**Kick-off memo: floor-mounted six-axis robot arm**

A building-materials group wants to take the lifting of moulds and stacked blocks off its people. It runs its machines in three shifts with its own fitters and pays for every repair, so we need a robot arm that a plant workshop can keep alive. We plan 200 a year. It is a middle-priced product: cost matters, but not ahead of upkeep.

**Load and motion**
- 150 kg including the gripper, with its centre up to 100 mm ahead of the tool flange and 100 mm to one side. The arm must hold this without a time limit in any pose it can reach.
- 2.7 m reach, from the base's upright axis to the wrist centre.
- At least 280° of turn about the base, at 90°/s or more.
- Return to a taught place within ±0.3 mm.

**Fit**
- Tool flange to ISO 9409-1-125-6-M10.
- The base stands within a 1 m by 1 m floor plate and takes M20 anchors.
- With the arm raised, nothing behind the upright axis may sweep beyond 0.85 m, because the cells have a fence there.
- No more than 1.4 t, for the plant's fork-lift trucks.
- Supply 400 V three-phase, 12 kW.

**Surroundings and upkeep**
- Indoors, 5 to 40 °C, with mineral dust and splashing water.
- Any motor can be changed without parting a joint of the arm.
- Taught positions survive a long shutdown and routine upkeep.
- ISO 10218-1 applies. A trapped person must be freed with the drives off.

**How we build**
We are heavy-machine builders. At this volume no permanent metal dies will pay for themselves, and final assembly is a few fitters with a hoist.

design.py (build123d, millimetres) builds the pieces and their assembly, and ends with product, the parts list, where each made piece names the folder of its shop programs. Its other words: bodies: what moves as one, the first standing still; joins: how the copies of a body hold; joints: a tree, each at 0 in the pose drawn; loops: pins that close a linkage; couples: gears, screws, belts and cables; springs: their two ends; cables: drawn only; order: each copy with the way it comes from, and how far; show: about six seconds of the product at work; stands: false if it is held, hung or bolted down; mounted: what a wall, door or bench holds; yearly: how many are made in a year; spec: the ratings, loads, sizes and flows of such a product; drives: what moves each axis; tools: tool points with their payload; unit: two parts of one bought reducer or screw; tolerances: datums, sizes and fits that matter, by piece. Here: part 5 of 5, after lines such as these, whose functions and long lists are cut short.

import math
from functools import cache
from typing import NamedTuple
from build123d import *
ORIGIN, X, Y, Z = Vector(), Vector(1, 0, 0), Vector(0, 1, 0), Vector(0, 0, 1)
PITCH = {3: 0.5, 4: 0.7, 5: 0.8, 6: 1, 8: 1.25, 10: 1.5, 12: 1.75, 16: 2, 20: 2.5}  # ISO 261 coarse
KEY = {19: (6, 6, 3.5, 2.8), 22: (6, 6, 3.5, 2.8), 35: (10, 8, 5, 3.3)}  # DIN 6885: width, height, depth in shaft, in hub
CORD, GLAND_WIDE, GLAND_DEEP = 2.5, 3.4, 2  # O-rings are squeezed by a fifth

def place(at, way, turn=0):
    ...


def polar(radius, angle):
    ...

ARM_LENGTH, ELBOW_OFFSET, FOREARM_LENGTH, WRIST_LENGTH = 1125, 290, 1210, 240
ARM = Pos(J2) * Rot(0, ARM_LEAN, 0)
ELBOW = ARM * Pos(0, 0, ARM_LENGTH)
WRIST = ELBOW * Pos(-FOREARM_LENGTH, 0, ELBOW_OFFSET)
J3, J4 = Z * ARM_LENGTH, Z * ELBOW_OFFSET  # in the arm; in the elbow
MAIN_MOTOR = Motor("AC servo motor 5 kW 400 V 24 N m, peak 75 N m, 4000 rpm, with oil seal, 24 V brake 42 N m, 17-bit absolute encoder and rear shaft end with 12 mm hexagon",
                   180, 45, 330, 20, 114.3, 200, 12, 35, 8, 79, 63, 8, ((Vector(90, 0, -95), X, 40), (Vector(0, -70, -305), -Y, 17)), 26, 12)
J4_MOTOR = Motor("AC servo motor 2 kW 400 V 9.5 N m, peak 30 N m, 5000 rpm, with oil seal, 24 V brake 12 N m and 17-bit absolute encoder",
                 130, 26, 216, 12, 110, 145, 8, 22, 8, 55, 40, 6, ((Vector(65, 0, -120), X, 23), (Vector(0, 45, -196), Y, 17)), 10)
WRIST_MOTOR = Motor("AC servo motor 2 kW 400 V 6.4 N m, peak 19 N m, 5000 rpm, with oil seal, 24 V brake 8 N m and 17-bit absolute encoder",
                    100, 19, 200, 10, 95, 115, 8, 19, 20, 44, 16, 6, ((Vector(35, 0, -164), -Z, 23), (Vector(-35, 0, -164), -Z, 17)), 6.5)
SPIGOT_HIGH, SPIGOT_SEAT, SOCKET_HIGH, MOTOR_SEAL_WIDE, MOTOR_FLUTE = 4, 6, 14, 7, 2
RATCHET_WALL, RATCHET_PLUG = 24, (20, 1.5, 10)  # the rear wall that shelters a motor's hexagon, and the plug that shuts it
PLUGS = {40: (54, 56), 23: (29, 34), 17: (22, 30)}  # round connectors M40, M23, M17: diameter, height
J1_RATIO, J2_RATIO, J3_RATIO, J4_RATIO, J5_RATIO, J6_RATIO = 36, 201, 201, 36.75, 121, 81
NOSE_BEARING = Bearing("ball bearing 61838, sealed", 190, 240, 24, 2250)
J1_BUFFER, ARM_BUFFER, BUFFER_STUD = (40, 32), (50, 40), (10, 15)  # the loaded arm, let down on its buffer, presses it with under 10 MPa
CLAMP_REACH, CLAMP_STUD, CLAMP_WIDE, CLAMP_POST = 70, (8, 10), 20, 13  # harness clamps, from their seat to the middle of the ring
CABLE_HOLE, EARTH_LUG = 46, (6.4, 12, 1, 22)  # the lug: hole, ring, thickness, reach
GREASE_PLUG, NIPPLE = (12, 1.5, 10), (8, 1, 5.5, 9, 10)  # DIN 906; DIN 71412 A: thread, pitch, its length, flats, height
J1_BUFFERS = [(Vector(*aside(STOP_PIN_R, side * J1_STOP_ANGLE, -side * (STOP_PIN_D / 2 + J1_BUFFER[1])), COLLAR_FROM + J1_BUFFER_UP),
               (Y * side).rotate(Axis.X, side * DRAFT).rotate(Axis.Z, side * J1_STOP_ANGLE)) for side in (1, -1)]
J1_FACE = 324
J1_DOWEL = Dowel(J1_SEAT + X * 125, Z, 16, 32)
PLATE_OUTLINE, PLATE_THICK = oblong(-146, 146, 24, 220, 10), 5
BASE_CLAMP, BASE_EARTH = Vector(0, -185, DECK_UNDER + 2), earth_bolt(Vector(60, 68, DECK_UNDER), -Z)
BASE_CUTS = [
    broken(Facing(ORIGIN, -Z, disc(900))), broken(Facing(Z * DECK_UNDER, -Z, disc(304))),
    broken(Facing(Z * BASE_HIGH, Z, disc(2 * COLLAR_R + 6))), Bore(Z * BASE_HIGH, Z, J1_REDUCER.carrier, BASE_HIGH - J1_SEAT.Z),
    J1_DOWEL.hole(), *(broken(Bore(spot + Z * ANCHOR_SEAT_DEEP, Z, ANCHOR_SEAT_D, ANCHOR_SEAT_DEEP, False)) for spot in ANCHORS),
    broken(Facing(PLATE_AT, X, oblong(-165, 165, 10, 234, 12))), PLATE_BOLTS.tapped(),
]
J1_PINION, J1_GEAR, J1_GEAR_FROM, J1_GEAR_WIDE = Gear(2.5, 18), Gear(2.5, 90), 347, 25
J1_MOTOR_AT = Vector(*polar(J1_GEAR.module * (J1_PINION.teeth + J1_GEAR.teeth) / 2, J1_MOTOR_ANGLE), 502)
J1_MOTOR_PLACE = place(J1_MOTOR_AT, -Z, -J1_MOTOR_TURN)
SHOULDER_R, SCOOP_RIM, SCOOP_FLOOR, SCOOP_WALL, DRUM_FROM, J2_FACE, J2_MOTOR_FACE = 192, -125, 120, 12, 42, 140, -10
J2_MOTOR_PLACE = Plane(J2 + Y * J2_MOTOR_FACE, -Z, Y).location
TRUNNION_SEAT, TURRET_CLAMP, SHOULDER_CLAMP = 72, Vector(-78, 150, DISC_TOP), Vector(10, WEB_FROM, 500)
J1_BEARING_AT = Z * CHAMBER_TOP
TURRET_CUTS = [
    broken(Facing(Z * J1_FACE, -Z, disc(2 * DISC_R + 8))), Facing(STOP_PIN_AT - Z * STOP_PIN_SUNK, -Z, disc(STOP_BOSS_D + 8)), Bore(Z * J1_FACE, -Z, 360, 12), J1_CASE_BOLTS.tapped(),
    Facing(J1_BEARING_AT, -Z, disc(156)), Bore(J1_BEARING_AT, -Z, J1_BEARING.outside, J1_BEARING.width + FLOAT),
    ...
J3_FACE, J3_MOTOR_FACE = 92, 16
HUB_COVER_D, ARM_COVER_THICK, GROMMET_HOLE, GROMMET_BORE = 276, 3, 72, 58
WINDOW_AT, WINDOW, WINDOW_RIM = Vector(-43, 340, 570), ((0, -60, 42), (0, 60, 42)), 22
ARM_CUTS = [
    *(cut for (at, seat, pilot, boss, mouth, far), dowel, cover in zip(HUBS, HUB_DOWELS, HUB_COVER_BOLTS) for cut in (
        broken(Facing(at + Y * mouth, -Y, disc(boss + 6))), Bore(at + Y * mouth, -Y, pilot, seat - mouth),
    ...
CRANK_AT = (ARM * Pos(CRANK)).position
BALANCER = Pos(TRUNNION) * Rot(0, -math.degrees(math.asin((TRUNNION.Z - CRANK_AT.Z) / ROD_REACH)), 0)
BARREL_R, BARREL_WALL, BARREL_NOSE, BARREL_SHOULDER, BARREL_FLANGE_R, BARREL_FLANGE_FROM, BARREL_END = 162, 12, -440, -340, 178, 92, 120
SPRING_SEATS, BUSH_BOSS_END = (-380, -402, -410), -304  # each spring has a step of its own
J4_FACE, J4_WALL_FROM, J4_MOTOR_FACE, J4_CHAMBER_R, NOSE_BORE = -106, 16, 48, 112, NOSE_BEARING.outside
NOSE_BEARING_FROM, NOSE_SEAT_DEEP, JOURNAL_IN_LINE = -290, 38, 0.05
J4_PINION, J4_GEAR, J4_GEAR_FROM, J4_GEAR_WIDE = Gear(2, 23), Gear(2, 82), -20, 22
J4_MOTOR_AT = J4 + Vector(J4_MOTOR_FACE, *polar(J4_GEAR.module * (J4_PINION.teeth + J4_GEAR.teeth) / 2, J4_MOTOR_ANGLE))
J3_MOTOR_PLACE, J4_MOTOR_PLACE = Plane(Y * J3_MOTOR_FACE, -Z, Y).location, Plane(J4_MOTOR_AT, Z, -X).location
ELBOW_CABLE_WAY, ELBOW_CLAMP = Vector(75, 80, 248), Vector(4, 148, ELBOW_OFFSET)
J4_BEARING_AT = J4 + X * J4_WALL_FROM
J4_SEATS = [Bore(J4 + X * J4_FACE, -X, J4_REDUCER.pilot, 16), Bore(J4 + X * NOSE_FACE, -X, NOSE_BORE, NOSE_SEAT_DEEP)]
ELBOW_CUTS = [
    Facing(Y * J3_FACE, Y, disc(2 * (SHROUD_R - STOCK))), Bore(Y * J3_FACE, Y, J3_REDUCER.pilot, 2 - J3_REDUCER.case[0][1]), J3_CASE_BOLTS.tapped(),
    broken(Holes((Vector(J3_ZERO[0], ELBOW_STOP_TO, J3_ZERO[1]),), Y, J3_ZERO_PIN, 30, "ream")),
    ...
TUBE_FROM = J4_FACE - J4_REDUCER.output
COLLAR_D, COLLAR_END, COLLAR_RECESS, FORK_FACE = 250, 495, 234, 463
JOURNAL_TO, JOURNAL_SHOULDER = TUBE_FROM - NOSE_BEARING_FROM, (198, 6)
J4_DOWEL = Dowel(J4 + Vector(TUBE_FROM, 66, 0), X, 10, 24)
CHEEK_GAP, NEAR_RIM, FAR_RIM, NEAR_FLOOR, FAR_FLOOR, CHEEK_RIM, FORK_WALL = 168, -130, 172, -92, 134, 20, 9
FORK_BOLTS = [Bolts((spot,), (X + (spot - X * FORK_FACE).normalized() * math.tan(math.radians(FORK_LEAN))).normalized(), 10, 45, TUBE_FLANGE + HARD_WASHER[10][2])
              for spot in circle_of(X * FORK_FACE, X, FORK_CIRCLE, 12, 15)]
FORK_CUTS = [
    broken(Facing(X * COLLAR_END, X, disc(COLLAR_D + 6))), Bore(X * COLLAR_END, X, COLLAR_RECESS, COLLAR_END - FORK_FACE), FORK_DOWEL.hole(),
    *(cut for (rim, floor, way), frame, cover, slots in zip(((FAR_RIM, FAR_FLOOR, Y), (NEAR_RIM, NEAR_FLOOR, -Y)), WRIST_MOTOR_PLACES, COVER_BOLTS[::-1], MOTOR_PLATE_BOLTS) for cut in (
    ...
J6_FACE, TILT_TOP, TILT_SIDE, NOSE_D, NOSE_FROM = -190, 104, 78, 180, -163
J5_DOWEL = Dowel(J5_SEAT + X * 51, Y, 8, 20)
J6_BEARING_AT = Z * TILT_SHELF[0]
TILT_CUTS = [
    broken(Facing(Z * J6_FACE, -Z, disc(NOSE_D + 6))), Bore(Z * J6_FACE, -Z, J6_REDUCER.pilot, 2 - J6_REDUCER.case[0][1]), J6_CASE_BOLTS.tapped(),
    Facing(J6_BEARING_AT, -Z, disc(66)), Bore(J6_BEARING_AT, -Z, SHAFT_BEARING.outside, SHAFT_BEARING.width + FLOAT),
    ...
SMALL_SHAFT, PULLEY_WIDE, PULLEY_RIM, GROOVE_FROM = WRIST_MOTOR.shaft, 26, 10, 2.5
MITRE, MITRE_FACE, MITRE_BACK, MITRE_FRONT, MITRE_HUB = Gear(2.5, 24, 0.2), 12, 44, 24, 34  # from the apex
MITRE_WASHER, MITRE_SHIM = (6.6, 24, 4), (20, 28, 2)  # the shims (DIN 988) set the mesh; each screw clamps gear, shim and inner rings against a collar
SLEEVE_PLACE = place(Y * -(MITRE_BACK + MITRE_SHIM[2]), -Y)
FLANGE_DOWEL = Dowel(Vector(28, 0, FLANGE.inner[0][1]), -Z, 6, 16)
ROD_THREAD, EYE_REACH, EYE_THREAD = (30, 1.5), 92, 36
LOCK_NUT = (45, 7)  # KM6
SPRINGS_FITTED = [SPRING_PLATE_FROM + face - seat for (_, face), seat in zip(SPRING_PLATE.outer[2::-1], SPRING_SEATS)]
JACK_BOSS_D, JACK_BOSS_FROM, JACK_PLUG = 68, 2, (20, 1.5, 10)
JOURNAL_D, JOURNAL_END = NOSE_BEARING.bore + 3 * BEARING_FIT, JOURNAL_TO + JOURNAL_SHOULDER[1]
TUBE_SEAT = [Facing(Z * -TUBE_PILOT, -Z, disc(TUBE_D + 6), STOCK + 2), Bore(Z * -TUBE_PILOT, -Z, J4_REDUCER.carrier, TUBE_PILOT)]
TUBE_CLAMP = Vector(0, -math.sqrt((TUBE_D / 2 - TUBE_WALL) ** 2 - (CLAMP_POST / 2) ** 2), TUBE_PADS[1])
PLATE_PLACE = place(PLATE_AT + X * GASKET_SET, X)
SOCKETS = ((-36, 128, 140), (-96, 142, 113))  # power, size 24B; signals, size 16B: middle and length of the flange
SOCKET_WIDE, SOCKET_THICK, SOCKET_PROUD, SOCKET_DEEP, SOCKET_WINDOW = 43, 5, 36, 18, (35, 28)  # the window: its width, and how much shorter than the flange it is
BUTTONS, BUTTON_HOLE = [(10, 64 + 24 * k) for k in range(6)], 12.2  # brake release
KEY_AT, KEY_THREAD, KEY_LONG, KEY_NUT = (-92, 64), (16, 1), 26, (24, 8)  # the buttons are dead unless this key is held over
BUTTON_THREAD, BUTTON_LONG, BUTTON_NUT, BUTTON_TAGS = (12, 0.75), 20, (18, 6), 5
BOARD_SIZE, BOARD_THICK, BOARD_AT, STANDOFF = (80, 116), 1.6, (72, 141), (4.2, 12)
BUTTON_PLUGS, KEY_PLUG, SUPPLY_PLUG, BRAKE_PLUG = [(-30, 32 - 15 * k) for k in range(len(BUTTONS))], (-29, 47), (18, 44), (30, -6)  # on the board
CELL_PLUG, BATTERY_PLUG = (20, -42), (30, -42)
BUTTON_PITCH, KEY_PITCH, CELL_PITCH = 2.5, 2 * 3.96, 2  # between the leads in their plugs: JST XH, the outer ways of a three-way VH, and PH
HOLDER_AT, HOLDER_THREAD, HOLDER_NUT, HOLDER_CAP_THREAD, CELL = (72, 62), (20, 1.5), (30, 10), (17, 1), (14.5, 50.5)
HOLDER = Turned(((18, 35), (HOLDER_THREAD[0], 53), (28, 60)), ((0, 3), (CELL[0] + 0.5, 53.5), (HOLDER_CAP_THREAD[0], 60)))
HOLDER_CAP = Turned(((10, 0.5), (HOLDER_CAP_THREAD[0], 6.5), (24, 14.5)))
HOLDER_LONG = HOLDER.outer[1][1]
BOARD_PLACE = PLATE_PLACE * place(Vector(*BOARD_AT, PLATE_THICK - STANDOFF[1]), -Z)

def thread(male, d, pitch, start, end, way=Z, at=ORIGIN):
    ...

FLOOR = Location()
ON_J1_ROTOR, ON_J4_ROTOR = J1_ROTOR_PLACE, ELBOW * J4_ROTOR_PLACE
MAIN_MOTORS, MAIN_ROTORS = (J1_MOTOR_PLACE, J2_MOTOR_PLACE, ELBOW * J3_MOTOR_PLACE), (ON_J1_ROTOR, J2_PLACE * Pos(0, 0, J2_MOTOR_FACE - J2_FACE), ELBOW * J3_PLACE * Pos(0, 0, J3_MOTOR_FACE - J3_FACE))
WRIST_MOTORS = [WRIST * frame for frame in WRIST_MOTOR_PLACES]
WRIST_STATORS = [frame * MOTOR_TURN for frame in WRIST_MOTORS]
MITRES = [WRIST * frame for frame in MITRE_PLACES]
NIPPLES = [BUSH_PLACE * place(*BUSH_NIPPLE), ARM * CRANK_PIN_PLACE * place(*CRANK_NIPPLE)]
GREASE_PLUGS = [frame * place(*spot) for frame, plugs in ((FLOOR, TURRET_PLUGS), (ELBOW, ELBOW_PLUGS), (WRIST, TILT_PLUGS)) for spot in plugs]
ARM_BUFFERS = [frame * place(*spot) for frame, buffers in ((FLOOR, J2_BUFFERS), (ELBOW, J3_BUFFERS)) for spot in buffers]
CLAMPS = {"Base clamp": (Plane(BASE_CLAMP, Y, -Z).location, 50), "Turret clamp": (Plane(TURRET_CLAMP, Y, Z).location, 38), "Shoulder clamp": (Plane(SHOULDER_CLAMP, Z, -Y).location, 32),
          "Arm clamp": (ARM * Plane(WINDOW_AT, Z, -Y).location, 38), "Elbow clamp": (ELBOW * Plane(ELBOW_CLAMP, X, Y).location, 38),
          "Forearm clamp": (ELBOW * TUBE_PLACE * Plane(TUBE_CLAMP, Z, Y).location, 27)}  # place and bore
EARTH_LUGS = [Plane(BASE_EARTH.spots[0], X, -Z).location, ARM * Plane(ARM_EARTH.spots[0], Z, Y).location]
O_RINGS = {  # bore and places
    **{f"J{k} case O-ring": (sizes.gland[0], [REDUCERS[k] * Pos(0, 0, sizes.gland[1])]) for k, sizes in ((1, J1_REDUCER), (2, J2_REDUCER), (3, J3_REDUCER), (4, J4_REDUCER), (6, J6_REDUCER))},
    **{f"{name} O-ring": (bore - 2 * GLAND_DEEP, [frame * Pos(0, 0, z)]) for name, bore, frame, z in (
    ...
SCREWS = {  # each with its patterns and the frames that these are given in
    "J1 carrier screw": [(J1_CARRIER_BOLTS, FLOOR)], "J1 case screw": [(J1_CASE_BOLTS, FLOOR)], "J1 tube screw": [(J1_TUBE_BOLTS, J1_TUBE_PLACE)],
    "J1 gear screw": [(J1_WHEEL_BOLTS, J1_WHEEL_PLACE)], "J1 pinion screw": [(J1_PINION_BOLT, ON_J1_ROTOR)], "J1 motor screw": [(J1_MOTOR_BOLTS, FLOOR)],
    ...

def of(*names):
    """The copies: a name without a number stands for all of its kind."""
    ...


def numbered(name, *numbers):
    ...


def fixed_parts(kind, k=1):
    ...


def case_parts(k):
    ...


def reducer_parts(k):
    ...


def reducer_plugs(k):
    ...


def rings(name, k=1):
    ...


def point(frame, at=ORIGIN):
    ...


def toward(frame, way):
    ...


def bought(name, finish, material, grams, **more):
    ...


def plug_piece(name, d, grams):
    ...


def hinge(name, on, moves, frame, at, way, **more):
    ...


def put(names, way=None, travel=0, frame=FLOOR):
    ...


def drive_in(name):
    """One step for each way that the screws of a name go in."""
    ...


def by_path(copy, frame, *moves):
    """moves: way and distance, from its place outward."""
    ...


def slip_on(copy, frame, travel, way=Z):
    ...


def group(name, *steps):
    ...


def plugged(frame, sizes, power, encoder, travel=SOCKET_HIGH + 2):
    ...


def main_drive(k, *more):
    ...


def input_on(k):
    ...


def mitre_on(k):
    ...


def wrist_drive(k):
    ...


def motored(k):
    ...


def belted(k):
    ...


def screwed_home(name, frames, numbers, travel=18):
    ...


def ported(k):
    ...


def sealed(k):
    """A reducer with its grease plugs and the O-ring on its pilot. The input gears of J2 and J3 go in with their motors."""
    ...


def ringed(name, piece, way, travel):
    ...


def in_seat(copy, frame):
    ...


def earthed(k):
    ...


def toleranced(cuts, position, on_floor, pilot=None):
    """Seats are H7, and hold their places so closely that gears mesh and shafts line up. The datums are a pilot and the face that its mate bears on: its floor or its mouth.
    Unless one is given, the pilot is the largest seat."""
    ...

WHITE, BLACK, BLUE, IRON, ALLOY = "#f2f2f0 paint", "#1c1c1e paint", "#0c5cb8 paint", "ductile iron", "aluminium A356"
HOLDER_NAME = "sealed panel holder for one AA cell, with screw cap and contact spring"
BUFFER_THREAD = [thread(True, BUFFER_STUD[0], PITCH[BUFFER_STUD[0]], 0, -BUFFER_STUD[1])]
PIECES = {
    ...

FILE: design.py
    "Mitre gear": bought(f"hardened mitre gear, module {MITRE.module}, {MITRE.teeth} teeth, bore {SMALL_SHAFT} with keyway", "steel", "steel", 240),
    "Mitre washer": bought("shaft end washer {}x{}x{}".format(*MITRE_WASHER), "steel", "steel C45", 13), "Mitre shim": bought("shim ring DIN 988 {}x{}x{}".format(*MITRE_SHIM), "steel", "steel", 5),
    **{name: bought("parallel key DIN 6885 A {}x{}x{}".format(*KEY[sizes.shaft][:2], sizes.key_length), "steel", "steel C45", math.prod(KEY[sizes.shaft][:2]) * sizes.key_length / 130)
       for name, sizes in (("Main motor key", MAIN_MOTOR), ("J4 motor key", J4_MOTOR), ("Pulley key", WRIST_MOTOR), ("Mitre key", WRIST_MOTOR))},
    **{name: bought(f"hardened and ground diamond dowel pin {sizes.d}x{sizes.length}", "steel", "bearing steel 100Cr6", round(sizes.d ** 2 * sizes.length / 195))
       for name, sizes in (("Hub dowel", J1_DOWEL), ("Forearm dowel", J4_DOWEL), ("J5 dowel", J5_DOWEL), ("Flange dowel", FLANGE_DOWEL))},
    "Rod nut": bought("lock nut KM6", "steel", "steel", 43, threads=[thread(False, *ROD_THREAD, 0, LOCK_NUT[1])]),
    "J1 buffer": bought("polyurethane buffer {}x{} with M10 stud".format(*J1_BUFFER), "black rubber", "polyurethane", 75, threads=BUFFER_THREAD),
    "Arm buffer": bought("polyurethane buffer {}x{} with M10 stud".format(*ARM_BUFFER), "#dcdcda rubber", "polyurethane", 135, threads=BUFFER_THREAD),
    "Ratchet plug": bought("screw plug DIN 906 M{}x{}".format(*RATCHET_PLUG), BLACK, "steel", 20, threads=[thread(True, *RATCHET_PLUG[:2], 0, -RATCHET_PLUG[2])]),
    "Balancer plug": bought("screw plug DIN 906 M{}x{}".format(*JACK_PLUG), WHITE, "steel", 20, threads=[thread(True, *JACK_PLUG[:2], 0, -JACK_PLUG[2])]),
    **{name: bought("screw plug DIN 906 M12x1.5", WHITE, "steel", 7, threads=[thread(True, *GREASE_PLUG[:2], 0, -GREASE_PLUG[2])]) for name in ("Grease plug", "Reducer plug")},
    **{name: {"bought": f"ORING {bore}x{CORD}"} for name, (bore, _) in O_RINGS.items()},
    **{name: bought(f"hinged cable clamp {bore} mm, rubber-lined, on a post with M8 stud", "zinc steel", "steel", 60 + bore, threads=[thread(True, CLAMP_STUD[0], PITCH[CLAMP_STUD[0]], 0, -CLAMP_STUD[1])])
       for name, (_, bore) in CLAMPS.items()},
    "Clamp nut": {"bought": f"ISO4032 M{CLAMP_STUD[0]}"}, "Tension washer": {"bought": "ISO7089 M6"}, "J4 carrier washer": {"bought": "ISO7089 M12"}, "Fork washer": {"bought": "ISO7089 M10"},
    "Cable bush": bought(f"slit cable bush for a {CABLE_HOLE} mm hole", "black rubber", "rubber EPDM", 11), "Earth lug": bought("crimp ring terminal M6, 4 mm2", "copper", "copper", 2),
    "Grommet": bought(f"slit cable grommet for a {GROMMET_HOLE} mm hole", "black rubber", "rubber EPDM", 22),
    "Main power plug": plug_piece("keyed angle plug M40, 8 poles, 630 V 70 A", 40, 380), "Wrist power plug": plug_piece("keyed angle plug M23, 8 poles, 630 V 30 A", 23, 110),

    "Encoder plug": plug_piece("keyed angle plug M17, 12 poles, shielded", 17, 50),
    "Power socket": bought("modular heavy-duty socket 24B with earth terminals: 9 poles 690 V 40 A, 12 poles 500 V 16 A, 24 poles 250 V 10 A", "#3a3b3e paint", "aluminium", 560),
    "Signal socket": bought("heavy-duty socket 16B, 72 poles, 250 V 10 A", "#3a3b3e paint", "aluminium", 380),
    "Brake release button": bought("sealed push button 12 mm, normally open, 24 V 3 A", "black plastic", "plastic", 5, threads=[thread(True, *BUTTON_THREAD, 0, -BUTTON_LONG)]),
    "Button nut": {"bought": "ISO4035 M{}x{}".format(*BUTTON_THREAD)}, "Standoff": {"bought": f"STANDOFF M3x{STANDOFF[1]}"},
    "Release key switch": bought("sealed key switch 16 mm, spring return, normally open, 24 V 5 A", "chrome", "zinc", 35, threads=[thread(True, *KEY_THREAD, 0, -KEY_LONG)]),
    "Key switch nut": {"bought": "ISO4035 M{}x{}".format(*KEY_THREAD)}, "Cell holder nut": {"bought": "ISO4035 M{}x{}".format(*HOLDER_THREAD)},
    "Cell holder": bought(HOLDER_NAME, "black plastic", "plastic", 10, threads=[thread(True, *HOLDER_THREAD, HOLDER.outer[0][1], HOLDER_LONG), thread(False, *HOLDER_CAP_THREAD, HOLDER.length, HOLDER.inner[1][1])]),
    "Cell holder cap": bought(HOLDER_NAME, "black plastic", "plastic", 6, threads=[thread(True, *HOLDER_CAP_THREAD, HOLDER_CAP.outer[0][1], HOLDER_CAP.outer[1][1])]),
    "Encoder cell": bought("primary lithium cell ER14505, size AA, 3.6 V 2.6 Ah", "#5b3f96 plastic", "steel", 18),
    # Cap screws are of class 12.9 and go in with medium thread lock, in aluminium at the torque of class 8.8; the grease plugs go in with thread sealant
    **{name: {"bought": f"ISO4762 M{patterns[0][0].m}x{patterns[0][0].length}"} for name, patterns in SCREWS.items()},
}
for name in ("Elbow cover screw", "Far cover screw", "Nose ring screw", "Tilt cover screw", "Arm cover screw", "Balancer cap screw", "J6 case screw"):
    PIECES[name]["finish"] = WHITE
for name in ("J1 motor screw", "J2 motor screw", "J3 motor screw", "J4 motor screw", "Flange screw", "Stop pin screw"):
    PIECES[name]["finish"] = "blackened steel"
PIECES["Blue cover screw"]["finish"] = BLUE


def pulley_parts(k, kind, number):
    return [f"{kind} pulley-{number}", f"{kind} pulley flange-{number}", f"Pulley key-{k}", f"Pulley screw-{k}"]


def mitre_parts(k):
    return [f"Mitre {part}-{k}" for part in ("gear", "shim", "key", "washer", "screw")]


BODIES = {
    "base": of("Base"),
    "turret": of("Turret", "J1 case screw", "J1 gear bearing outer ring", "Pinion bearing outer ring", "J1 tube seal", "Stop pin", "Stop pin screw", "J1 motor screw", "J2 motor screw", "J2 case screw",
                 "Trunnion pin", "Trunnion cap", "Near trunnion screw", "Far trunnion screw", "J1 case O-ring", "J2 case O-ring", "Turret clamp", "Shoulder clamp", "Cable bush-1")
              + case_parts(1) + case_parts(2) + reducer_plugs(1) + reducer_plugs(2) + fixed_parts("Main", 1) + fixed_parts("Main", 2) + numbered("Grease plug", 1, 2, 3, 4)
              + [copy for name in ("Main power plug", "Ratchet plug", "Encoder plug", "Arm buffer", "Trunnion bearing inner ring", "Main motor O-ring") for copy in numbered(name, 1, 2)],
    "lower arm": of("Lower arm", "J2 reducer carrier", "J3 reducer carrier", "J2 hub screw", "J3 hub screw", "Hub cover", "Grommet", "Arm window cover", "Arm cover screw", "Crank pin", "Crank pin screw",
                    "Grease nipple-2", "Eye spacer", "Arm clamp", "Clamp nut", "Earth lug-2", "Earth screw-2") + numbered("Hub dowel", 2, 3) + numbered("Pivot bearing inner ring", 1, 2),
    "elbow": of("Elbow housing", "J3 case screw", "J3 motor screw", "J4 case screw", "J4 motor screw", "J4 gear bearing outer ring", "Nose bearing outer ring", "J4 tube seal", "Elbow cover", "Elbow cover screw",
                "Nose half ring", "Nose ring screw", "Main power plug-3", "Ratchet plug-3", "Wrist power plug-1", "J3 case O-ring", "J4 case O-ring", "Main motor O-ring-3", "J4 motor O-ring", "Elbow clamp", "Cable bush-2")
             + case_parts(3) + case_parts(4) + reducer_plugs(3) + fixed_parts("Main", 3) + fixed_parts("J4")
             + numbered("Encoder plug", 3, 4) + numbered("Arm buffer", 3, 4) + numbered("Grease plug", 5, 6, 7, 8, 9),
    "forearm": of("Forearm tube", "Nose bearing inner ring", "Nose circlip", "J4 reducer carrier", "J4 carrier screw", "J4 carrier washer", "J4 cable tube", "J4 tube bush", "J4 tube screw", "Wrist fork", "Fork screw", "Fork washer",
                  "Wrist gasket", "Blue wrist cover", "Far wrist cover", "Blue cover screw", "Far cover screw", "Motor plate", "J5 motor screw", "J6 motor screw", "J5 tension screw", "J6 tension screw",
                  "J5 belt", "J6 belt", "J5 case screw", "Cheek carrier", "Cheek carrier screw", "Cheek bearing outer ring", "J4 tube O-ring", "Forearm clamp", "Tension washer")
               + case_parts(5) + fixed_parts("Wrist", 1) + fixed_parts("Wrist", 2) + numbered("Forearm dowel", 1, 2) + numbered("Wrist power plug", 2, 3) + numbered("Encoder plug", 5, 6),
    "wrist": of("Tilting housing", "J5 reducer carrier", "J5 carrier screw", "J5 dowel", "Tilt cover", "Tilt cover screw", "Trunnion sleeve", "Sleeve screw", "Cross shaft seal", "Cheek bearing inner ring",
                "J6 case screw", "J6 case O-ring", "Sleeve O-ring", "Tilt cover O-ring") + case_parts(6) + reducer_plugs(5) + numbered("Shaft bearing outer ring", 1, 2, 3) + numbered("Grease plug", 10, 11),
    "flange": of("Tool flange", "J6 reducer carrier", "Flange screw", "Flange dowel") + reducer_plugs(6),
    "balancer": of("Balancer barrel", "Balancer cap", "Balancer cap screw", "Balancer plug", "Guide bush", "Grease nipple-1", "Rod wiper", "Outer spring", "Middle spring", "Inner spring")
                + numbered("Trunnion bearing outer ring", 1, 2),
    "balancer rod": of("Balancer rod", "Spring plate", "Rod eye") + numbered("Rod nut", 1, 2) + numbered("Pivot bearing outer ring", 1, 2),
    "J1 gear": of("J1 reducer input", "J1 centre gear", "J1 gear screw", "J1 gear bearing inner ring"),
    "J1 rotor": of("Main motor rotor-1", "Main motor key-1", "J1 pinion", "J1 pinion screw", "Pinion bearing inner ring"),
    "J2 rotor": of("Main motor rotor-2", "Main motor key-2", "J2 reducer input", "J2 input screw"),
    "J3 rotor": of("Main motor rotor-3", "Main motor key-3", "J3 reducer input", "J3 input screw"),
    "J4 gear": of("J4 reducer input", "J4 centre gear", "J4 gear screw", "J4 gear bearing inner ring"),
    "J4 rotor": of("J4 motor rotor", "J4 motor key", "J4 pinion", "J4 pinion screw"),
    "J5 input": of("J5 reducer input") + pulley_parts(3, "Driven", 1),
    "J5 rotor": of("Wrist motor rotor-1") + pulley_parts(1, "Motor", 1),
    "J6 input": of("J6 reducer input", "Shaft bearing inner ring-3") + mitre_parts(2),
    "cross shaft": of("Cross shaft", "Bearing spacer") + numbered("Shaft bearing inner ring", 1, 2) + mitre_parts(1) + pulley_parts(4, "Driven", 2),
    "J6 rotor": of("Wrist motor rotor-2") + pulley_parts(2, "Motor", 2),
}

PRESSED = [("Hub dowel-1", "Base-1"), ("Hub dowel-2", "Lower arm-1"), ("Hub dowel-3", "Lower arm-1"), ("Forearm dowel-1", "Forearm tube-1"), ("Forearm dowel-2", "Wrist fork-1"),
           ("J5 dowel-1", "Tilting housing-1"), ("Flange dowel-1", "Tool flange-1"), ("Guide bush-1", "Balancer barrel-1"), ("J1 tube seal-1", "Turret-1"), ("J4 tube seal-1", "Elbow housing-1"),
           ("J1 gear bearing inner ring-1", "J1 centre gear-1"), ("J4 gear bearing inner ring-1", "J4 centre gear-1"), ("Cheek bearing inner ring-1", "Trunnion sleeve-1"),
           ("Shaft bearing inner ring-1", "Cross shaft-1"), ("Shaft bearing inner ring-2", "Cross shaft-1"), ("Shaft bearing inner ring-3", "J6 reducer input-1"),
           *(pair for k in (1, 2) for pair in ((f"Trunnion bearing outer ring-{k}", "Balancer barrel-1"), (f"Pivot bearing outer ring-{k}", "Rod eye-1"), (f"Trunnion cap-{k}", f"Trunnion pin-{k}"))),
           ("Pinion bearing inner ring-1", "J1 pinion-1"), ("Nose bearing inner ring-1", "Forearm tube-1"), ("Cross shaft seal-1", "Trunnion sleeve-1"), ("Rod wiper-1", "Guide bush-1"),
           ("Eye spacer-1", "Lower arm-1"), *((f"J{k} tube bush-1", f"J{k} cable tube-1") for k in (1, 4)),
           ("Cable bush-1", "Turret-1"), ("Cable bush-2", "Elbow housing-1"), *((copy, "Connector plate-1") for copy in of("Standoff"))]

ORDER = group(
    "robot",
    # J1 is joined upside down on a positioner, so that all its screws go in from above, and is then turned over and hoisted by the turret's eyes onto its feet
    ringed("J1 tube", "J1 cable tube", Z, 200),
    group("J1 gearing", sealed(1), put(["@J1 cable tube"], -Z, 220), drive_in("J1 tube screw"), put(["J1 centre gear"], Z, 80), drive_in("J1 gear screw"), put(rings("J1 gear"), Z, 40)),
    group("base", put(["Base"]), put(["Hub dowel-1"], Z, 30), [slip_on(f"J1 buffer-{k + 1}", place(*spot), 18) for k, spot in enumerate(J1_BUFFERS)]),
    group("J1", put(["Turret"]), put(["J1 tube seal"], -Z, 90), put(["@J1 gearing"], -Z, 120), drive_in("J1 case screw"), put(["Stop pin"], -Z, 70), drive_in("Stop pin screw"),
          put(["@base"], -Z, 150), drive_in("J1 carrier screw"), put(["Base clamp"], -Z, 14), earthed(1)),
    put(["@J1"]), put(["J1 tube bush"], Z, 40), put(["Turret clamp"], Z, 14), put(["Shoulder clamp"], -Y, 11), put(["Cable bush-1"], X, 20),
    main_drive(1, put(["J1 pinion"], -Z, 80), drive_in("J1 pinion screw"), put(rings("Pinion"), -Z, 80)), in_seat("Main motor O-ring-1", MAIN_MOTORS[0]), put(["@J1 motor"], Z, 170), drive_in("J1 motor screw"),
    group("J2 reducer", sealed(2)), put(["@J2 reducer"], Y, 160), drive_in("J2 case screw"),
    main_drive(2, input_on(2)), in_seat("Main motor O-ring-2", MAIN_MOTORS[1]), put(["@J2 motor"], -Y, 310), drive_in("J2 motor screw"),
    screwed_home("Arm buffer", ARM_BUFFERS, (1, 2)), screwed_home("Grease plug", GREASE_PLUGS, (1, 2, 3, 4)),
    group("lower arm", put(["Lower arm"]), put(numbered("Hub dowel", 2, 3), -Y, 30), by_path("Eye spacer-1", ARM, (Y, 36), (X, 120))), put(["@lower arm"], Y, 80), drive_in("J2 hub screw"), earthed(2),
    group("piston", put(["Balancer rod"]), put(["Spring plate"], X, 60, BALANCER), put(["Rod nut-2"], X, 20, BALANCER)),
    group("rod eye", put(["Rod eye"]), put(rings("Pivot", 1), Y, 30), put(rings("Pivot", 2), -Y, 30)),
    group("balancer", put(["Balancer barrel"]), put(["Guide bush"], -X, 160, BALANCER), put(rings("Trunnion", 1), -Y, 30), put(rings("Trunnion", 2), Y, 30), screwed_home("Grease nipple", NIPPLES, (1,)),
          # The springs go in greased, at their free length. A bar on the rod's thread leads it through the bush while a guarded press closes the cap on them
          put(["Outer spring", "Middle spring", "Inner spring"], X, 790, BALANCER), put(["@piston"], X, 720, BALANCER), put(["Balancer cap"], X, 30, BALANCER), drive_in("Balancer cap screw"),
          put(["Rod wiper"], -X, 90, BALANCER), put(["Rod nut-1"], -X, 50, BALANCER), put(["@rod eye"], -X, 45, BALANCER)),
    # An M20 x 1.5 press screw in the cap sets the eye to the crank, so that the pins go in free of load; it comes out again, and the plug takes its place
    put(["@balancer"], X, 1150, BALANCER), put(["Crank pin"], Y, 170), drive_in("Crank pin screw"), screwed_home("Grease nipple", NIPPLES, (2,), 24),
    put(["Trunnion pin-1"], -Y, 70), drive_in("Near trunnion screw"), put(["Trunnion cap-1"], -Y, 20), put(["Trunnion pin-2"], Y, 70), drive_in("Far trunnion screw"), put(["Trunnion cap-2"], Y, 20),
    put(["Balancer plug"], X, 18, BALANCER),
    group("forearm", put(["Forearm tube"]), put(["Forearm dowel-1"], X, 24, ELBOW), put(rings("Nose"), X, 170, ELBOW), put(["Nose circlip"], X, 140, ELBOW)),
    ringed("J4 tube", "J4 cable tube", Z, 250), group("J3 reducer", sealed(3)),
    group("J4 gearing", sealed(4), put(["@J4 cable tube"], -X, 270, ELBOW), drive_in("J4 tube screw"), put(["J4 centre gear"], X, 80, ELBOW), drive_in("J4 gear screw"), put(rings("J4 gear"), X, 40, ELBOW)),
    group("J4 motor", put(fixed_parts("J4") + of("J4 motor rotor")), slip_on("J4 motor key-1", ON_J4_ROTOR, 8, X), put(["J4 pinion"], -X, 60, ELBOW), drive_in("J4 pinion screw")), main_drive(3, input_on(3)),
    group("elbow", put(["Elbow housing"]), put(["J4 tube seal"], -X, 350, ELBOW), put(["@J4 gearing"], -X, 360, ELBOW), drive_in("J4 case screw"), put(["J4 tube bush"], X, 40, ELBOW),
          put(["@forearm"], -X, 180, ELBOW), put(["J4 carrier washer"], -X, 590, ELBOW), drive_in("J4 carrier screw"), by_path("Forearm clamp-1", ELBOW, (-Z, 16), (-X, 140)),
          [put([f"Nose half ring-{k}"], way, 140, ELBOW) for k, way in ((1, -Z), (2, Z))], drive_in("Nose ring screw"), in_seat("J4 motor O-ring-1", ELBOW * J4_MOTOR_PLACE),
          put(["@J4 motor"], X, 200, ELBOW), drive_in("J4 motor screw"),
          put(["@J3 reducer"], Y, 130), drive_in("J3 case screw"), in_seat("Main motor O-ring-3", MAIN_MOTORS[2]), put(["@J3 motor"], -Y, 290), drive_in("J3 motor screw"),
          screwed_home("Arm buffer", ARM_BUFFERS, (3, 4)), screwed_home("Grease plug", GREASE_PLUGS, (5, 6, 7, 8, 9)), put(["Cable bush-2"], Y, 40), put(["Elbow clamp"], Y, 14)),
    put(["@elbow"], -Y, 80), drive_in("J3 hub screw"), put(["Elbow cover"], Z, 50, ELBOW), drive_in("Elbow cover screw"),
    group("J6 gearing", sealed(6), put(rings("Shaft", 3), Z, 40, WRIST), slip_on("Mitre shim-2", MITRES[1], 24, -Z), slip_on("Mitre key-2", MITRES[1], 8, X)),
    group("tool flange", put(["Tool flange"]), put(["Flange dowel"], Z, 16, WRIST)),
    group("tilting housing", put(["Tilting housing"]), put(["@J6 gearing"], -Z, 180, WRIST), drive_in("J6 case screw"), mitre_on(2), put(["J5 dowel"], Y, 20),
          screwed_home("Grease plug", GREASE_PLUGS, (10, 11))),
    ringed("Sleeve", "Trunnion sleeve", -Z, 20), ringed("Tilt cover", "Tilt cover", -Z, 10),
    group("cross shaft", put(["Cross shaft"]), put(rings("Shaft", 2), Y, 80), put(["Bearing spacer"], Y, 70), put(["@Trunnion sleeve"], Y, 90), put(rings("Shaft", 1), Y, 40), put(["Cross shaft seal"], -Y, 40),
          slip_on("Mitre shim-1", MITRES[0], 24, -Z), slip_on("Mitre key-1", MITRES[0], 8, X), mitre_on(1)),
    wrist_drive(1), wrist_drive(2), group("J5 reducer", put(reducer_parts(5)), ported(5)),
    group("wrist", put(["Wrist fork"]), put(["Forearm dowel-2"], X, 50, WRIST), put(["@tilting housing"], -X, 260, WRIST), put(["@J5 reducer"], Y, 110), drive_in("J5 case screw"), drive_in("J5 carrier screw"),
          put(["@cross shaft"], -Y, 120), drive_in("Sleeve screw"), put(rings("Cheek"), -Y, 60), put(["Cheek carrier"], -Y, 60), drive_in("Cheek carrier screw"),
          put(["@Tilt cover"], Z, 16, WRIST), drive_in("Tilt cover screw"), put(["@tool flange"], -Z, 20, WRIST), drive_in("Flange screw"), motored(1), motored(2)),
    put(["@wrist"], -X, 50, WRIST), [by_path(copy, WRIST, (X, 20), (bolts.spots[0] - X * FORK_FACE, 60)) for copy, bolts in zip(of("Fork washer"), FORK_BOLTS)], drive_in("Fork screw"),
    *(plugged(frame, WRIST_MOTOR, f"Wrist power plug-{k + 2}", f"Encoder plug-{k + 5}", 110) for k, frame in enumerate(WRIST_STATORS)), belted(1), belted(2),
    *(plugged(frame, MAIN_MOTOR, f"Main power plug-{k + 1}", f"Encoder plug-{k + 1}") for k, frame in enumerate(MAIN_MOTORS)), plugged(ELBOW * J4_MOTOR_PLACE, J4_MOTOR, "Wrist power plug-1", "Encoder plug-4"),
    group("window cover", put(["Arm window cover"]), put(["Arm clamp"], -Y, 14), put(["Clamp nut"], Y, 12)), put(["@window cover"], Y, 110), put(["Hub cover"], Y, 10), drive_in("Arm cover screw"), put(["Grommet"], Y, 12),
    group("connector plate", put(["Connector plate"]), put(["Standoff"], X, 16), put(["Brake release button"], X, 30), put(["Button nut"], -X, 26), put(["Button guard"], X, 10), drive_in("Guard screw"),
          put(["Release key switch"], X, 36), put(["Key switch nut"], -X, 32), put(["Power socket", "Signal socket"], X, 24), drive_in("Socket screw"),
          put(["Cell holder"], X, 64), put(["Cell holder nut"], -X, 60), put(["Brake and battery board"], -X, 10), drive_in("Board screw")),
    put(["Plate gasket"], X, 10), put(["@connector plate"], X, 70), drive_in("Plate screw"), put(["Encoder cell"], X, 62), put(["Cell holder cap"], X, 10),
    put(["Wrist gasket-1"], -Y, 30), put(["Blue wrist cover"], -Y, 30), drive_in("Blue cover screw"), put(["Wrist gasket-2"], Y, 30), put(["Far wrist cover"], Y, 30), drive_in("Far cover screw"),
)["steps"]

FRAMES = {"base": FLOOR, "turret": FLOOR, "lower arm": ARM, "elbow": ELBOW, "forearm": WRIST}


def way_points(body, *points):
    """Places and headings in the frame of a link."""
    return [(body, (FRAMES[body] * Pos(at)).position, Vector(toward(FRAMES[body], Vector(way)))) for at, way in points]


TRUNK = [  # the harness: up through J1, in at the J2 hub, out at the J3 hub, through J4; it is threaded by its socket end, before the crimp contacts are latched
    # The loop in the base lets the connector plate be drawn out and turned round
    *way_points("base", ((290, 20, 116), (-1, 0.25, -0.1)), ((196, -60, 84), (0, -1, -0.1)), ((176, -196, 80), (-0.45, -1, 0)), ((62, -282, 92), (-1, 0, 0.2)),
                (BASE_CLAMP - Y * 14 - Z * (CLAMP_REACH - 2), Y), ((0, -84, 124), Y), ((0, 0, 206), Z)),
    *way_points("turret", ((0, 0, 416), Z), ((-62, 62, 494), (-0.5, 1, 0)), (TURRET_CLAMP + Z * CLAMP_REACH, Y), ((-86, 300, 482), Y), ((-160, 445, 550), (-0.6, 0.35, 0.7)), ((-290, 485, 715), (-0.65, -0.1, 0.75))),
    *way_points("lower arm", ((0, 385, 0), -Y), ((0, 355, 0), -Y), ((-4, 282, 75), Z), (WINDOW_AT - Y * CLAMP_REACH, Z), ((-4, 256, 1050), Z), ((0, 315, ARM_LENGTH), Y)),
    *way_points("elbow", ((0, 345, 0), Y), ((-30, 415, 66), (-0.45, 0, 1)), ((-80, 378, 180), (-0.3, -0.7, 0.7)), ((-86, 280, 266), (0.3, -0.9, 0.45)), (ELBOW_CLAMP + Y * CLAMP_REACH, X),
                ((64, 184, 263), (0.4, -0.85, -0.35)), (ELBOW_CABLE_WAY + Vector(-1, 34, 0), (0.1, -1, -0.05))),
]
TRUNK_PLACES = {"J1 power": (14, 21, 8), "J1 encoder": (7, 14, 19), "J2 power": (14, 21, -7), "J2 encoder": (7, 13, -17), "J3 power": (14, -9, 0), "J3 encoder": (7, -7, 11),
                "J4 power": (10, 2, -6), "J4 encoder": (7, -6, -11), "J5 power": (10, 2, 5), "J5 encoder": (7, 1, 14), "J6 power": (10, 9, -0.5), "J6 encoder": (7, 9, 10),
                "arm earth": (4, 3, -14.5)}  # diameter, place in the bundle


def beside(line, u, v, side=-Z):
    """The way of a cable that keeps its place in a bundle."""
    before, points = -X, []
    for body, at, way in line:
        side, before = side - (before + way) * side.dot(way) / (1 + before.dot(way)), way
        points.append((body, at + side * u + way.cross(side) * v, way))
    return points


def at_plug(body, frame, sizes, number, heading):
    """The cable enters the side of the angle plug; heading is given in the motor's frame."""
    at, way, d = sizes.sockets[number]
    outside, high = PLUGS[d]
    return [(body, (frame * Pos(at + way * (high + SOCKET_HIGH + 4) / 2 - heading * (outside - 3) / 2)).position, Vector(toward(frame, heading)))]


def cable(d, points, finish="black rubber"):
    return {"d": d, "finish": finish, "through": [[body, list(at), list(way)] for body, at, way in points]}


def motor_cable(name, count, *points):
    d, u, v = TRUNK_PLACES[name]
    across, up, _ = SOCKETS[name.endswith("encoder")]
    socket = way_points("base", ((PLATE_PLACE.position.X + PLATE_THICK - SOCKET_DEEP, across - u / 2, up + v), -X))
    return cable(d, socket + beside(TRUNK[:count], u, v, -Y) + [spot for some in points for spot in some])


def at_lug(body, frame):
    return [(body, (frame * Pos(EARTH_LUG[3], 0, 3)).position, Vector(toward(frame, -X)))]


def board_cable(d, terminal, plug, loop, finish="grey plastic"):
    start, end = (PLATE_PLACE * Pos(terminal)).position, (BOARD_PLACE * Pos(*plug, BOARD_THICK)).position
    return cable(d, [("base", start, -X), ("base", (start + end) / 2 - X * (loop + 6), (end - start).normalized()), ("base", end, X)], finish)


def on_coil(t):
    """The slack of the wrist's cables, from the J4 tube (t = 0) to the forearm clamp: it winds up and unwinds with J4, so that they bend more than they twist."""
    y, z = polar(COIL_R * math.sin(math.pi * t), 360 * COIL_TURNS * t)
    return Vector(FOREARM_LENGTH + TUBE_FROM - 40 - t * (TUBE_CLAMP.Z - 100), y, z)


def through_j4(y, z):
    coil = [(on_coil(k / 12), on_coil(k / 12 + 0.01) - on_coil(k / 12 - 0.01)) for k in range(1, 12)]
    line = way_points("forearm", ((FOREARM_LENGTH + TUBE_FROM - 10, 0, 0), -X), *coil, ((FOREARM_LENGTH + TUBE_FROM - TUBE_CLAMP.Z, 0, -TUBE_CLAMP.Y - CLAMP_REACH), -X))
    return way_points("elbow", ((106, 48 + y, 274 + z), (-0.05, -1, 0.4)), ((50, y, ELBOW_OFFSET + z), -X)) + beside(line, -z, y)


def through_shoulder(x, y):
    return way_points("turret", (SHOULDER_CLAMP + Vector(x, y - CLAMP_REACH, 0), Z))


COIL_R, COIL_TURNS = 66, 2
J3_MOTOR, EARTH = MAIN_MOTORS[2], "#9bc53d plastic"
TO_TURRET, TO_ARM, ALL = 8, 15, len(TRUNK)  # how far along the trunk a cable runs
CABLES = [
    motor_cable("J1 power", TO_TURRET, through_shoulder(-3, -7.5), way_points("turret", ((-60, -30, 584), (-0.9, -0.1, 0.5)), ((-152, -130, 614), (-0.1, -1, 0))), at_plug("turret", J1_MOTOR_PLACE, MAIN_MOTOR, 0, -Y)),
    motor_cable("J1 encoder", TO_TURRET, through_shoulder(9, -5), way_points("turret", ((54, -26, 600), (0.6, -0.15, 1)), ((98, -110, 700), (0, -0.6, 1))), at_plug("turret", J1_MOTOR_PLACE, MAIN_MOTOR, 1, -Z)),
    motor_cable("J2 power", TO_TURRET, through_shoulder(-3, 7.5), way_points("turret", ((-74, -6, 562), -X), ((-195, -12, 534), -X), ((-262, -30, 592), (-0.4, -0.35, 0.85))),
                at_plug("turret", J2_MOTOR_PLACE, MAIN_MOTOR, 0, Vector(0, 0.8, -0.6))),
    motor_cable("J2 encoder", TO_TURRET, through_shoulder(9, 5), way_points("turret", ((-66, 0, 578), -X), ((-195, -4, 549), -X), ((-244, -40, 640), (0, -0.4, 1)), ((-250, -150, 775), (0, -1, 0.2))),
                at_plug("turret", J2_MOTOR_PLACE, MAIN_MOTOR, 1, -Z)),
    motor_cable("J3 power", ALL, way_points("elbow", ((136, 58, 221), (0.8, -0.15, -0.6)), ((192, 50, 130), (0.2, -0.4, -1)), ((192, -55, 80), (-0.15, -1, -0.25)), ((128, -118, -10), (-0.45, 0.1, -1)),
                                            ((98, -85, -88), (-0.5, 0.3, -1))), at_plug("elbow", J3_MOTOR, MAIN_MOTOR, 0, Y)),
    motor_cable("J3 encoder", ALL, way_points("elbow", ((128, 68, 226), (0.8, -0.15, -0.6)), ((178, 56, 134), (0.2, -0.4, -1)), ((180, -45, 96), (0, -1, -0.15)), ((108, -190, 30), (-0.25, -1, -0.3))),
                at_plug("elbow", J3_MOTOR, MAIN_MOTOR, 1, -Z)),
    motor_cable("J4 power", ALL, way_points("elbow", ((130, 52, 268), (0.8, -0.6, 0.15))), at_plug("elbow", ELBOW * J4_MOTOR_PLACE, J4_MOTOR, 0, -Y)),
    motor_cable("J4 encoder", ALL, way_points("elbow", ((130, 56, 244), (1, -0.2, -0.3))), at_plug("elbow", ELBOW * J4_MOTOR_PLACE, J4_MOTOR, 1, -Z)),
    motor_cable("J5 power", ALL, through_j4(-5, -5), way_points("forearm", ((470, -10, -30), (-1, -0.1, -0.6)), ((380, -26, -66), -X), ((284, -52, -62), (-1, -0.1, 0.1))),
                at_plug("forearm", WRIST_STATORS[0], WRIST_MOTOR, 0, Vector(-0.6, 0.8))),
    motor_cable("J5 encoder", ALL, through_j4(-5, 5), way_points("forearm", ((470, -14, 42), (-1, 0, 0.15)), ((380, -30, 64), -X), ((284, -50, 60), (-1, -0.1, -0.1))),
                at_plug("forearm", WRIST_STATORS[0], WRIST_MOTOR, 1, Vector(0.6, 0.8))),
    motor_cable("J6 power", ALL, through_j4(6, -5), way_points("forearm", ((470, 26, 18), (-1, 0.4, 0.1)), ((404, 68, 28), (-1, 0.85, 0.15))), at_plug("forearm", WRIST_STATORS[1], WRIST_MOTOR, 0, Y)),
    motor_cable("J6 encoder", ALL, through_j4(5, 5), way_points("forearm", ((470, 28, -10), (-1, 0.4, -0.3)), ((404, 68, -28), (-1, 0.85, -0.2))), at_plug("forearm", WRIST_STATORS[1], WRIST_MOTOR, 1, Y)),
    cable(4, way_points("base", ((PLATE_PLACE.position.X + PLATE_THICK - SOCKET_DEEP, SOCKETS[0][0] - 10, SOCKETS[0][1] - 22), -X), ((330, 40, 62), (-0.6, 1, -0.2)), ((230, 200, 70), (-1, 0.5, 0.1)), ((150, 110, 150), (-0.5, -1, 0.5))) + at_lug("base", EARTH_LUGS[0]), EARTH),
    motor_cable("arm earth", TO_ARM, at_lug("lower arm", EARTH_LUGS[1])) | {"finish": EARTH},
    *(board_cable(1.8, (u + side * BUTTON_TAGS / 2, v, PLATE_THICK - long - 5), (x + pitch * (side > 0), y), 22 + 3 * side, finish)
      for (u, v), (x, y), long, pitch in (*((at, plug, BUTTON_LONG, BUTTON_PITCH) for at, plug in zip(BUTTONS, BUTTON_PLUGS)), (KEY_AT, KEY_PLUG, KEY_LONG, KEY_PITCH))
      for side, finish in ((1, "red plastic"), (-1, "blue plastic"))),
    *(board_cable(1.8, (HOLDER_AT[0] + side * BUTTON_TAGS / 2, HOLDER_AT[1], PLATE_THICK - HOLDER_LONG - 5), (CELL_PLUG[0] + CELL_PITCH * (side < 0), CELL_PLUG[1]), 40 + 3 * side, finish)
      for side, finish in ((1, "red plastic"), (-1, "black plastic"))),
    *(board_cable(d, (u, v + up, PLATE_THICK - SOCKET_DEEP), plug, 60) for d, (u, v, _), up, plug in ((6, SOCKETS[0], -32, SUPPLY_PLUG), (8, SOCKETS[0], 34, BRAKE_PLUG), (4, SOCKETS[1], 34, BATTERY_PLUG))),
]

TOLERANCES = {name: toleranced(*sizes) for name, *sizes in (
    ("Base", BASE_CUTS, 0.1, True), ("Turret", TURRET_CUTS, 0.13, False), ("Lower arm", ARM_CUTS, 0.2, True), ("Elbow housing", ELBOW_CUTS, 0.07, False, J4_SEATS[0]),
    ("Forearm tube", TUBE_SEAT, 0.08, True), ("Wrist fork", FORK_CUTS, 0.08, True), ("Tilting housing", TILT_CUTS, 0.05, False))}
TOLERANCES["Forearm tube"]["features"].append({"at": [0, JOURNAL_D / 2, JOURNAL_TO - NOSE_BEARING.width / 2], "size": "js6", "position": JOURNAL_IN_LINE, "ra": 0.8})

product = {
    "name": "Six-axis industrial robot arm",
    "yearly": 200,
    "pieces": PIECES,
    "bodies": BODIES,
    "joins": [[a, b, "press"] for a, b in PRESSED] + [["Nose circlip-1", "Forearm tube-1", "snap"]],

    "joints": [
        hinge("J1", "base", "turret", FLOOR, Z * J1_FACE, Z, range=[-160, 160]),
        hinge("J2", "turret", "lower arm", ARM, Y * J2_FACE, Y, range=[-110, 25]),
        hinge("J3", "lower arm", "elbow", ELBOW, Y * J3_FACE, Y, range=[-60, 130]),
        hinge("J4", "elbow", "forearm", ELBOW, J4 + X * J4_FACE, -X, range=[-300, 300]),
        hinge("J5", "forearm", "wrist", WRIST, ORIGIN, Y, range=[-30, 210]),
        hinge("J6", "wrist", "flange", WRIST, Z * J6_FACE, -Z, range=[-300, 300]),
        hinge("balancer swing", "turret", "balancer", BALANCER, ORIGIN, Y),
        {"name": "balancer stroke", "type": "slide", "on": "balancer", "moves": "balancer rod", "at": point(BALANCER, X * BARREL_NOSE), "axis": toward(BALANCER, -X)},
        hinge("J1 gear", "turret", "J1 gear", FLOOR, J1_BEARING_AT, Z),
        hinge("J1 rotor", "turret", "J1 rotor", FLOOR, J1_MOTOR_AT, Z),
        hinge("J2 rotor", "turret", "J2 rotor", J2_MOTOR_PLACE, ORIGIN, Z),
        hinge("J3 rotor", "elbow", "J3 rotor", ELBOW * J3_MOTOR_PLACE, ORIGIN, Z),
        hinge("J4 gear", "elbow", "J4 gear", ELBOW, J4_BEARING_AT, -X),
        hinge("J4 rotor", "elbow", "J4 rotor", ELBOW, J4_MOTOR_AT, -X),
        hinge("J5 input", "forearm", "J5 input", WRIST, Y * FAR_FLOOR, Y),
        hinge("J5 rotor", "forearm", "J5 rotor", WRIST_MOTORS[0], ORIGIN, Z),
        hinge("J6 input", "wrist", "J6 input", WRIST, J6_BEARING_AT, -Z),
        hinge("cross shaft", "wrist", "cross shaft", WRIST * SLEEVE_PLACE, ORIGIN, Z),
        hinge("J6 rotor", "forearm", "J6 rotor", WRIST_MOTORS[1], ORIGIN, Z),
    ],
    "loops": [{"between": ["balancer rod", "lower arm"], "at": list(CRANK_AT), "axis": list(Y)}],
    "couples": [
        {"follows": "J1 gear", "drive": "J1", "ratio": -J1_RATIO, "between": of("J1 reducer input", "J1 reducer carrier"), "unit": True},
        {"follows": "J1 rotor", "drive": "J1 gear", "ratio": -J1_GEAR.teeth / J1_PINION.teeth, "between": of("J1 pinion", "J1 centre gear")},
        {"follows": "J2 rotor", "drive": "J2", "ratio": J2_RATIO, "between": of("J2 reducer input", "J2 reducer carrier"), "unit": True},
        {"follows": "J3 rotor", "drive": "J3", "ratio": -J3_RATIO, "between": of("J3 reducer input", "J3 reducer carrier"), "unit": True},
        {"follows": "J4 gear", "drive": "J4", "ratio": J4_RATIO, "between": of("J4 reducer input", "J4 reducer carrier"), "unit": True},
        {"follows": "J4 rotor", "drive": "J4 gear", "ratio": -J4_GEAR.teeth / J4_PINION.teeth, "between": of("J4 pinion", "J4 centre gear")},
        {"follows": "J5 input", "drive": "J5", "ratio": J5_RATIO, "between": of("J5 reducer input", "J5 reducer carrier"), "unit": True},
        {"follows": "J5 rotor", "drive": "J5 input", "between": ["Motor pulley-1", "Driven pulley-1"], "belt": "J5 belt-1"},
        {"follows": "J6 input", "drive": "J6", "ratio": J6_RATIO, "between": of("J6 reducer input", "J6 reducer carrier"), "unit": True},
        {"follows": "cross shaft", "drive": "J6 input", "ratio": -1, "between": numbered("Mitre gear", 1, 2)},
        {"follows": "J6 rotor", "drive": "cross shaft", "between": ["Motor pulley-2", "Driven pulley-2"], "belt": "J6 belt-1"},
    ],
    "springs": [{"copy": f"{name} spring-1", "from": ["balancer", point(BALANCER, X * seat)], "to": ["balancer rod", point(BALANCER, X * (seat + fitted))]}
                for name, seat, fitted in zip(("Outer", "Middle", "Inner"), SPRING_SEATS, SPRINGS_FITTED)],
    # Each rating is the lesser of reducer and geared motor. J2's is the drive's alone; the balancer helps it on both sides of the upright arm
    "drives": [{"joint": joint, "by": [f"{kind} motor stator-{k}", f"{kind} motor rotor-{k}"], "rated": rated, "peak": peak, "speed": speed, "brake": True, **({"with": "J5"} if joint == "J6" else {})}
               for joint, kind, k, rated, peak, speed in (("J1", "Main", 1, 3100, 7800, 100), ("J2", "Main", 2, 4300, 12000, 90), ("J3", "Main", 3, 3700, 9300, 90),
                                                          ("J4", "J4", 1, 980, 2450, 140), ("J5", "Wrist", 1, 870, 2450, 140), ("J6", "Wrist", 2, 410, 1030, 210))],
    "tools": [{"on": "Tool flange-1", "at": point(WRIST, Z * -WRIST_LENGTH), "payload_kg": 150}],
    # Supply rails, all from the cabinet through the two sockets of the connector plate:
    #   400 V three-phase, one fused servo drive an axis: J1-J3 12 A, peak 38 A, on nine 40 A contacts, 14 mm cables (4 x 4 mm2 + brake pair) and M40 plugs;
    #     J4-J6 5 A, peak 15 A, on nine 16 A contacts, 10 mm cables (4 x 1.5 mm2 + brake pair) and M23 plugs.
    #   Earth: the terminals of the power socket's frame take the six earth cores, earth the connector plate, and feed the leads of base and lower arm; turret, elbow and wrist are earthed through their motors.
    #   24 V brakes, one output of the cabinet each: J1-J3 1 A, J4-J6 0.6 A, on twelve 10 A contacts and the brake pair of the power cable. The brakes close without current;
    #     the board clamps each coil at about 40 V, so that they close at once.
    #   24 V 5 A release supply, floating, on two 10 A contacts: 6 mm cable to the board, fuse, key switch, six buttons (two leads each), 8 mm cable back to twin crimps on the brake contacts.
    #     Each brake has a diode in its feed and one in its return, so that the board joins no brake to another, on either side.
    #   5 V 0.2 A to each encoder from its drive, with RS-485 and the winding thermistor, on 7 mm shielded cables and M17 plugs.
    #   3.6 V from the lithium cell in the connector plate keeps the encoders' turn counters, on a return of its own that meets no other on the board: two leads to the board,
    #     4 mm cable to the signal socket. A 0.47 F capacitor holds the counters for five minutes while the cell is changed.
    # The stop buttons and the gate switch belong to the cabinet and the pendant: on two channels they take the torque off all six drives and drop the brakes.
    "cables": CABLES,
    "tolerances": TOLERANCES,
    "order": ORDER,
    "show": [
        {"move": {"J1": -50, "J2": -65, "J3": 15, "J5": 50}, "seconds": 1.3},
        {"move": {"J1": -50, "J2": -40, "J3": 25, "J5": 15, "J6": 40}, "seconds": 0.8},
        {"move": {"J1": 115, "J2": -25, "J3": 5, "J4": 80, "J5": 140, "J6": -180}, "seconds": 1.8},
        {"move": {"J1": 115, "J2": -75, "J3": 35, "J4": 0, "J5": 40, "J6": -90}, "seconds": 1.1},
        {"move": {"J1": 0, "J2": 0, "J3": 0, "J4": 0, "J5": 0, "J6": 0}, "seconds": 1.4},
    ],
    "stands": False,
    "mounted": ["Base-1"],
    "spec": {"grams": 1150000, "volts": 400, "watts": 12000},
}
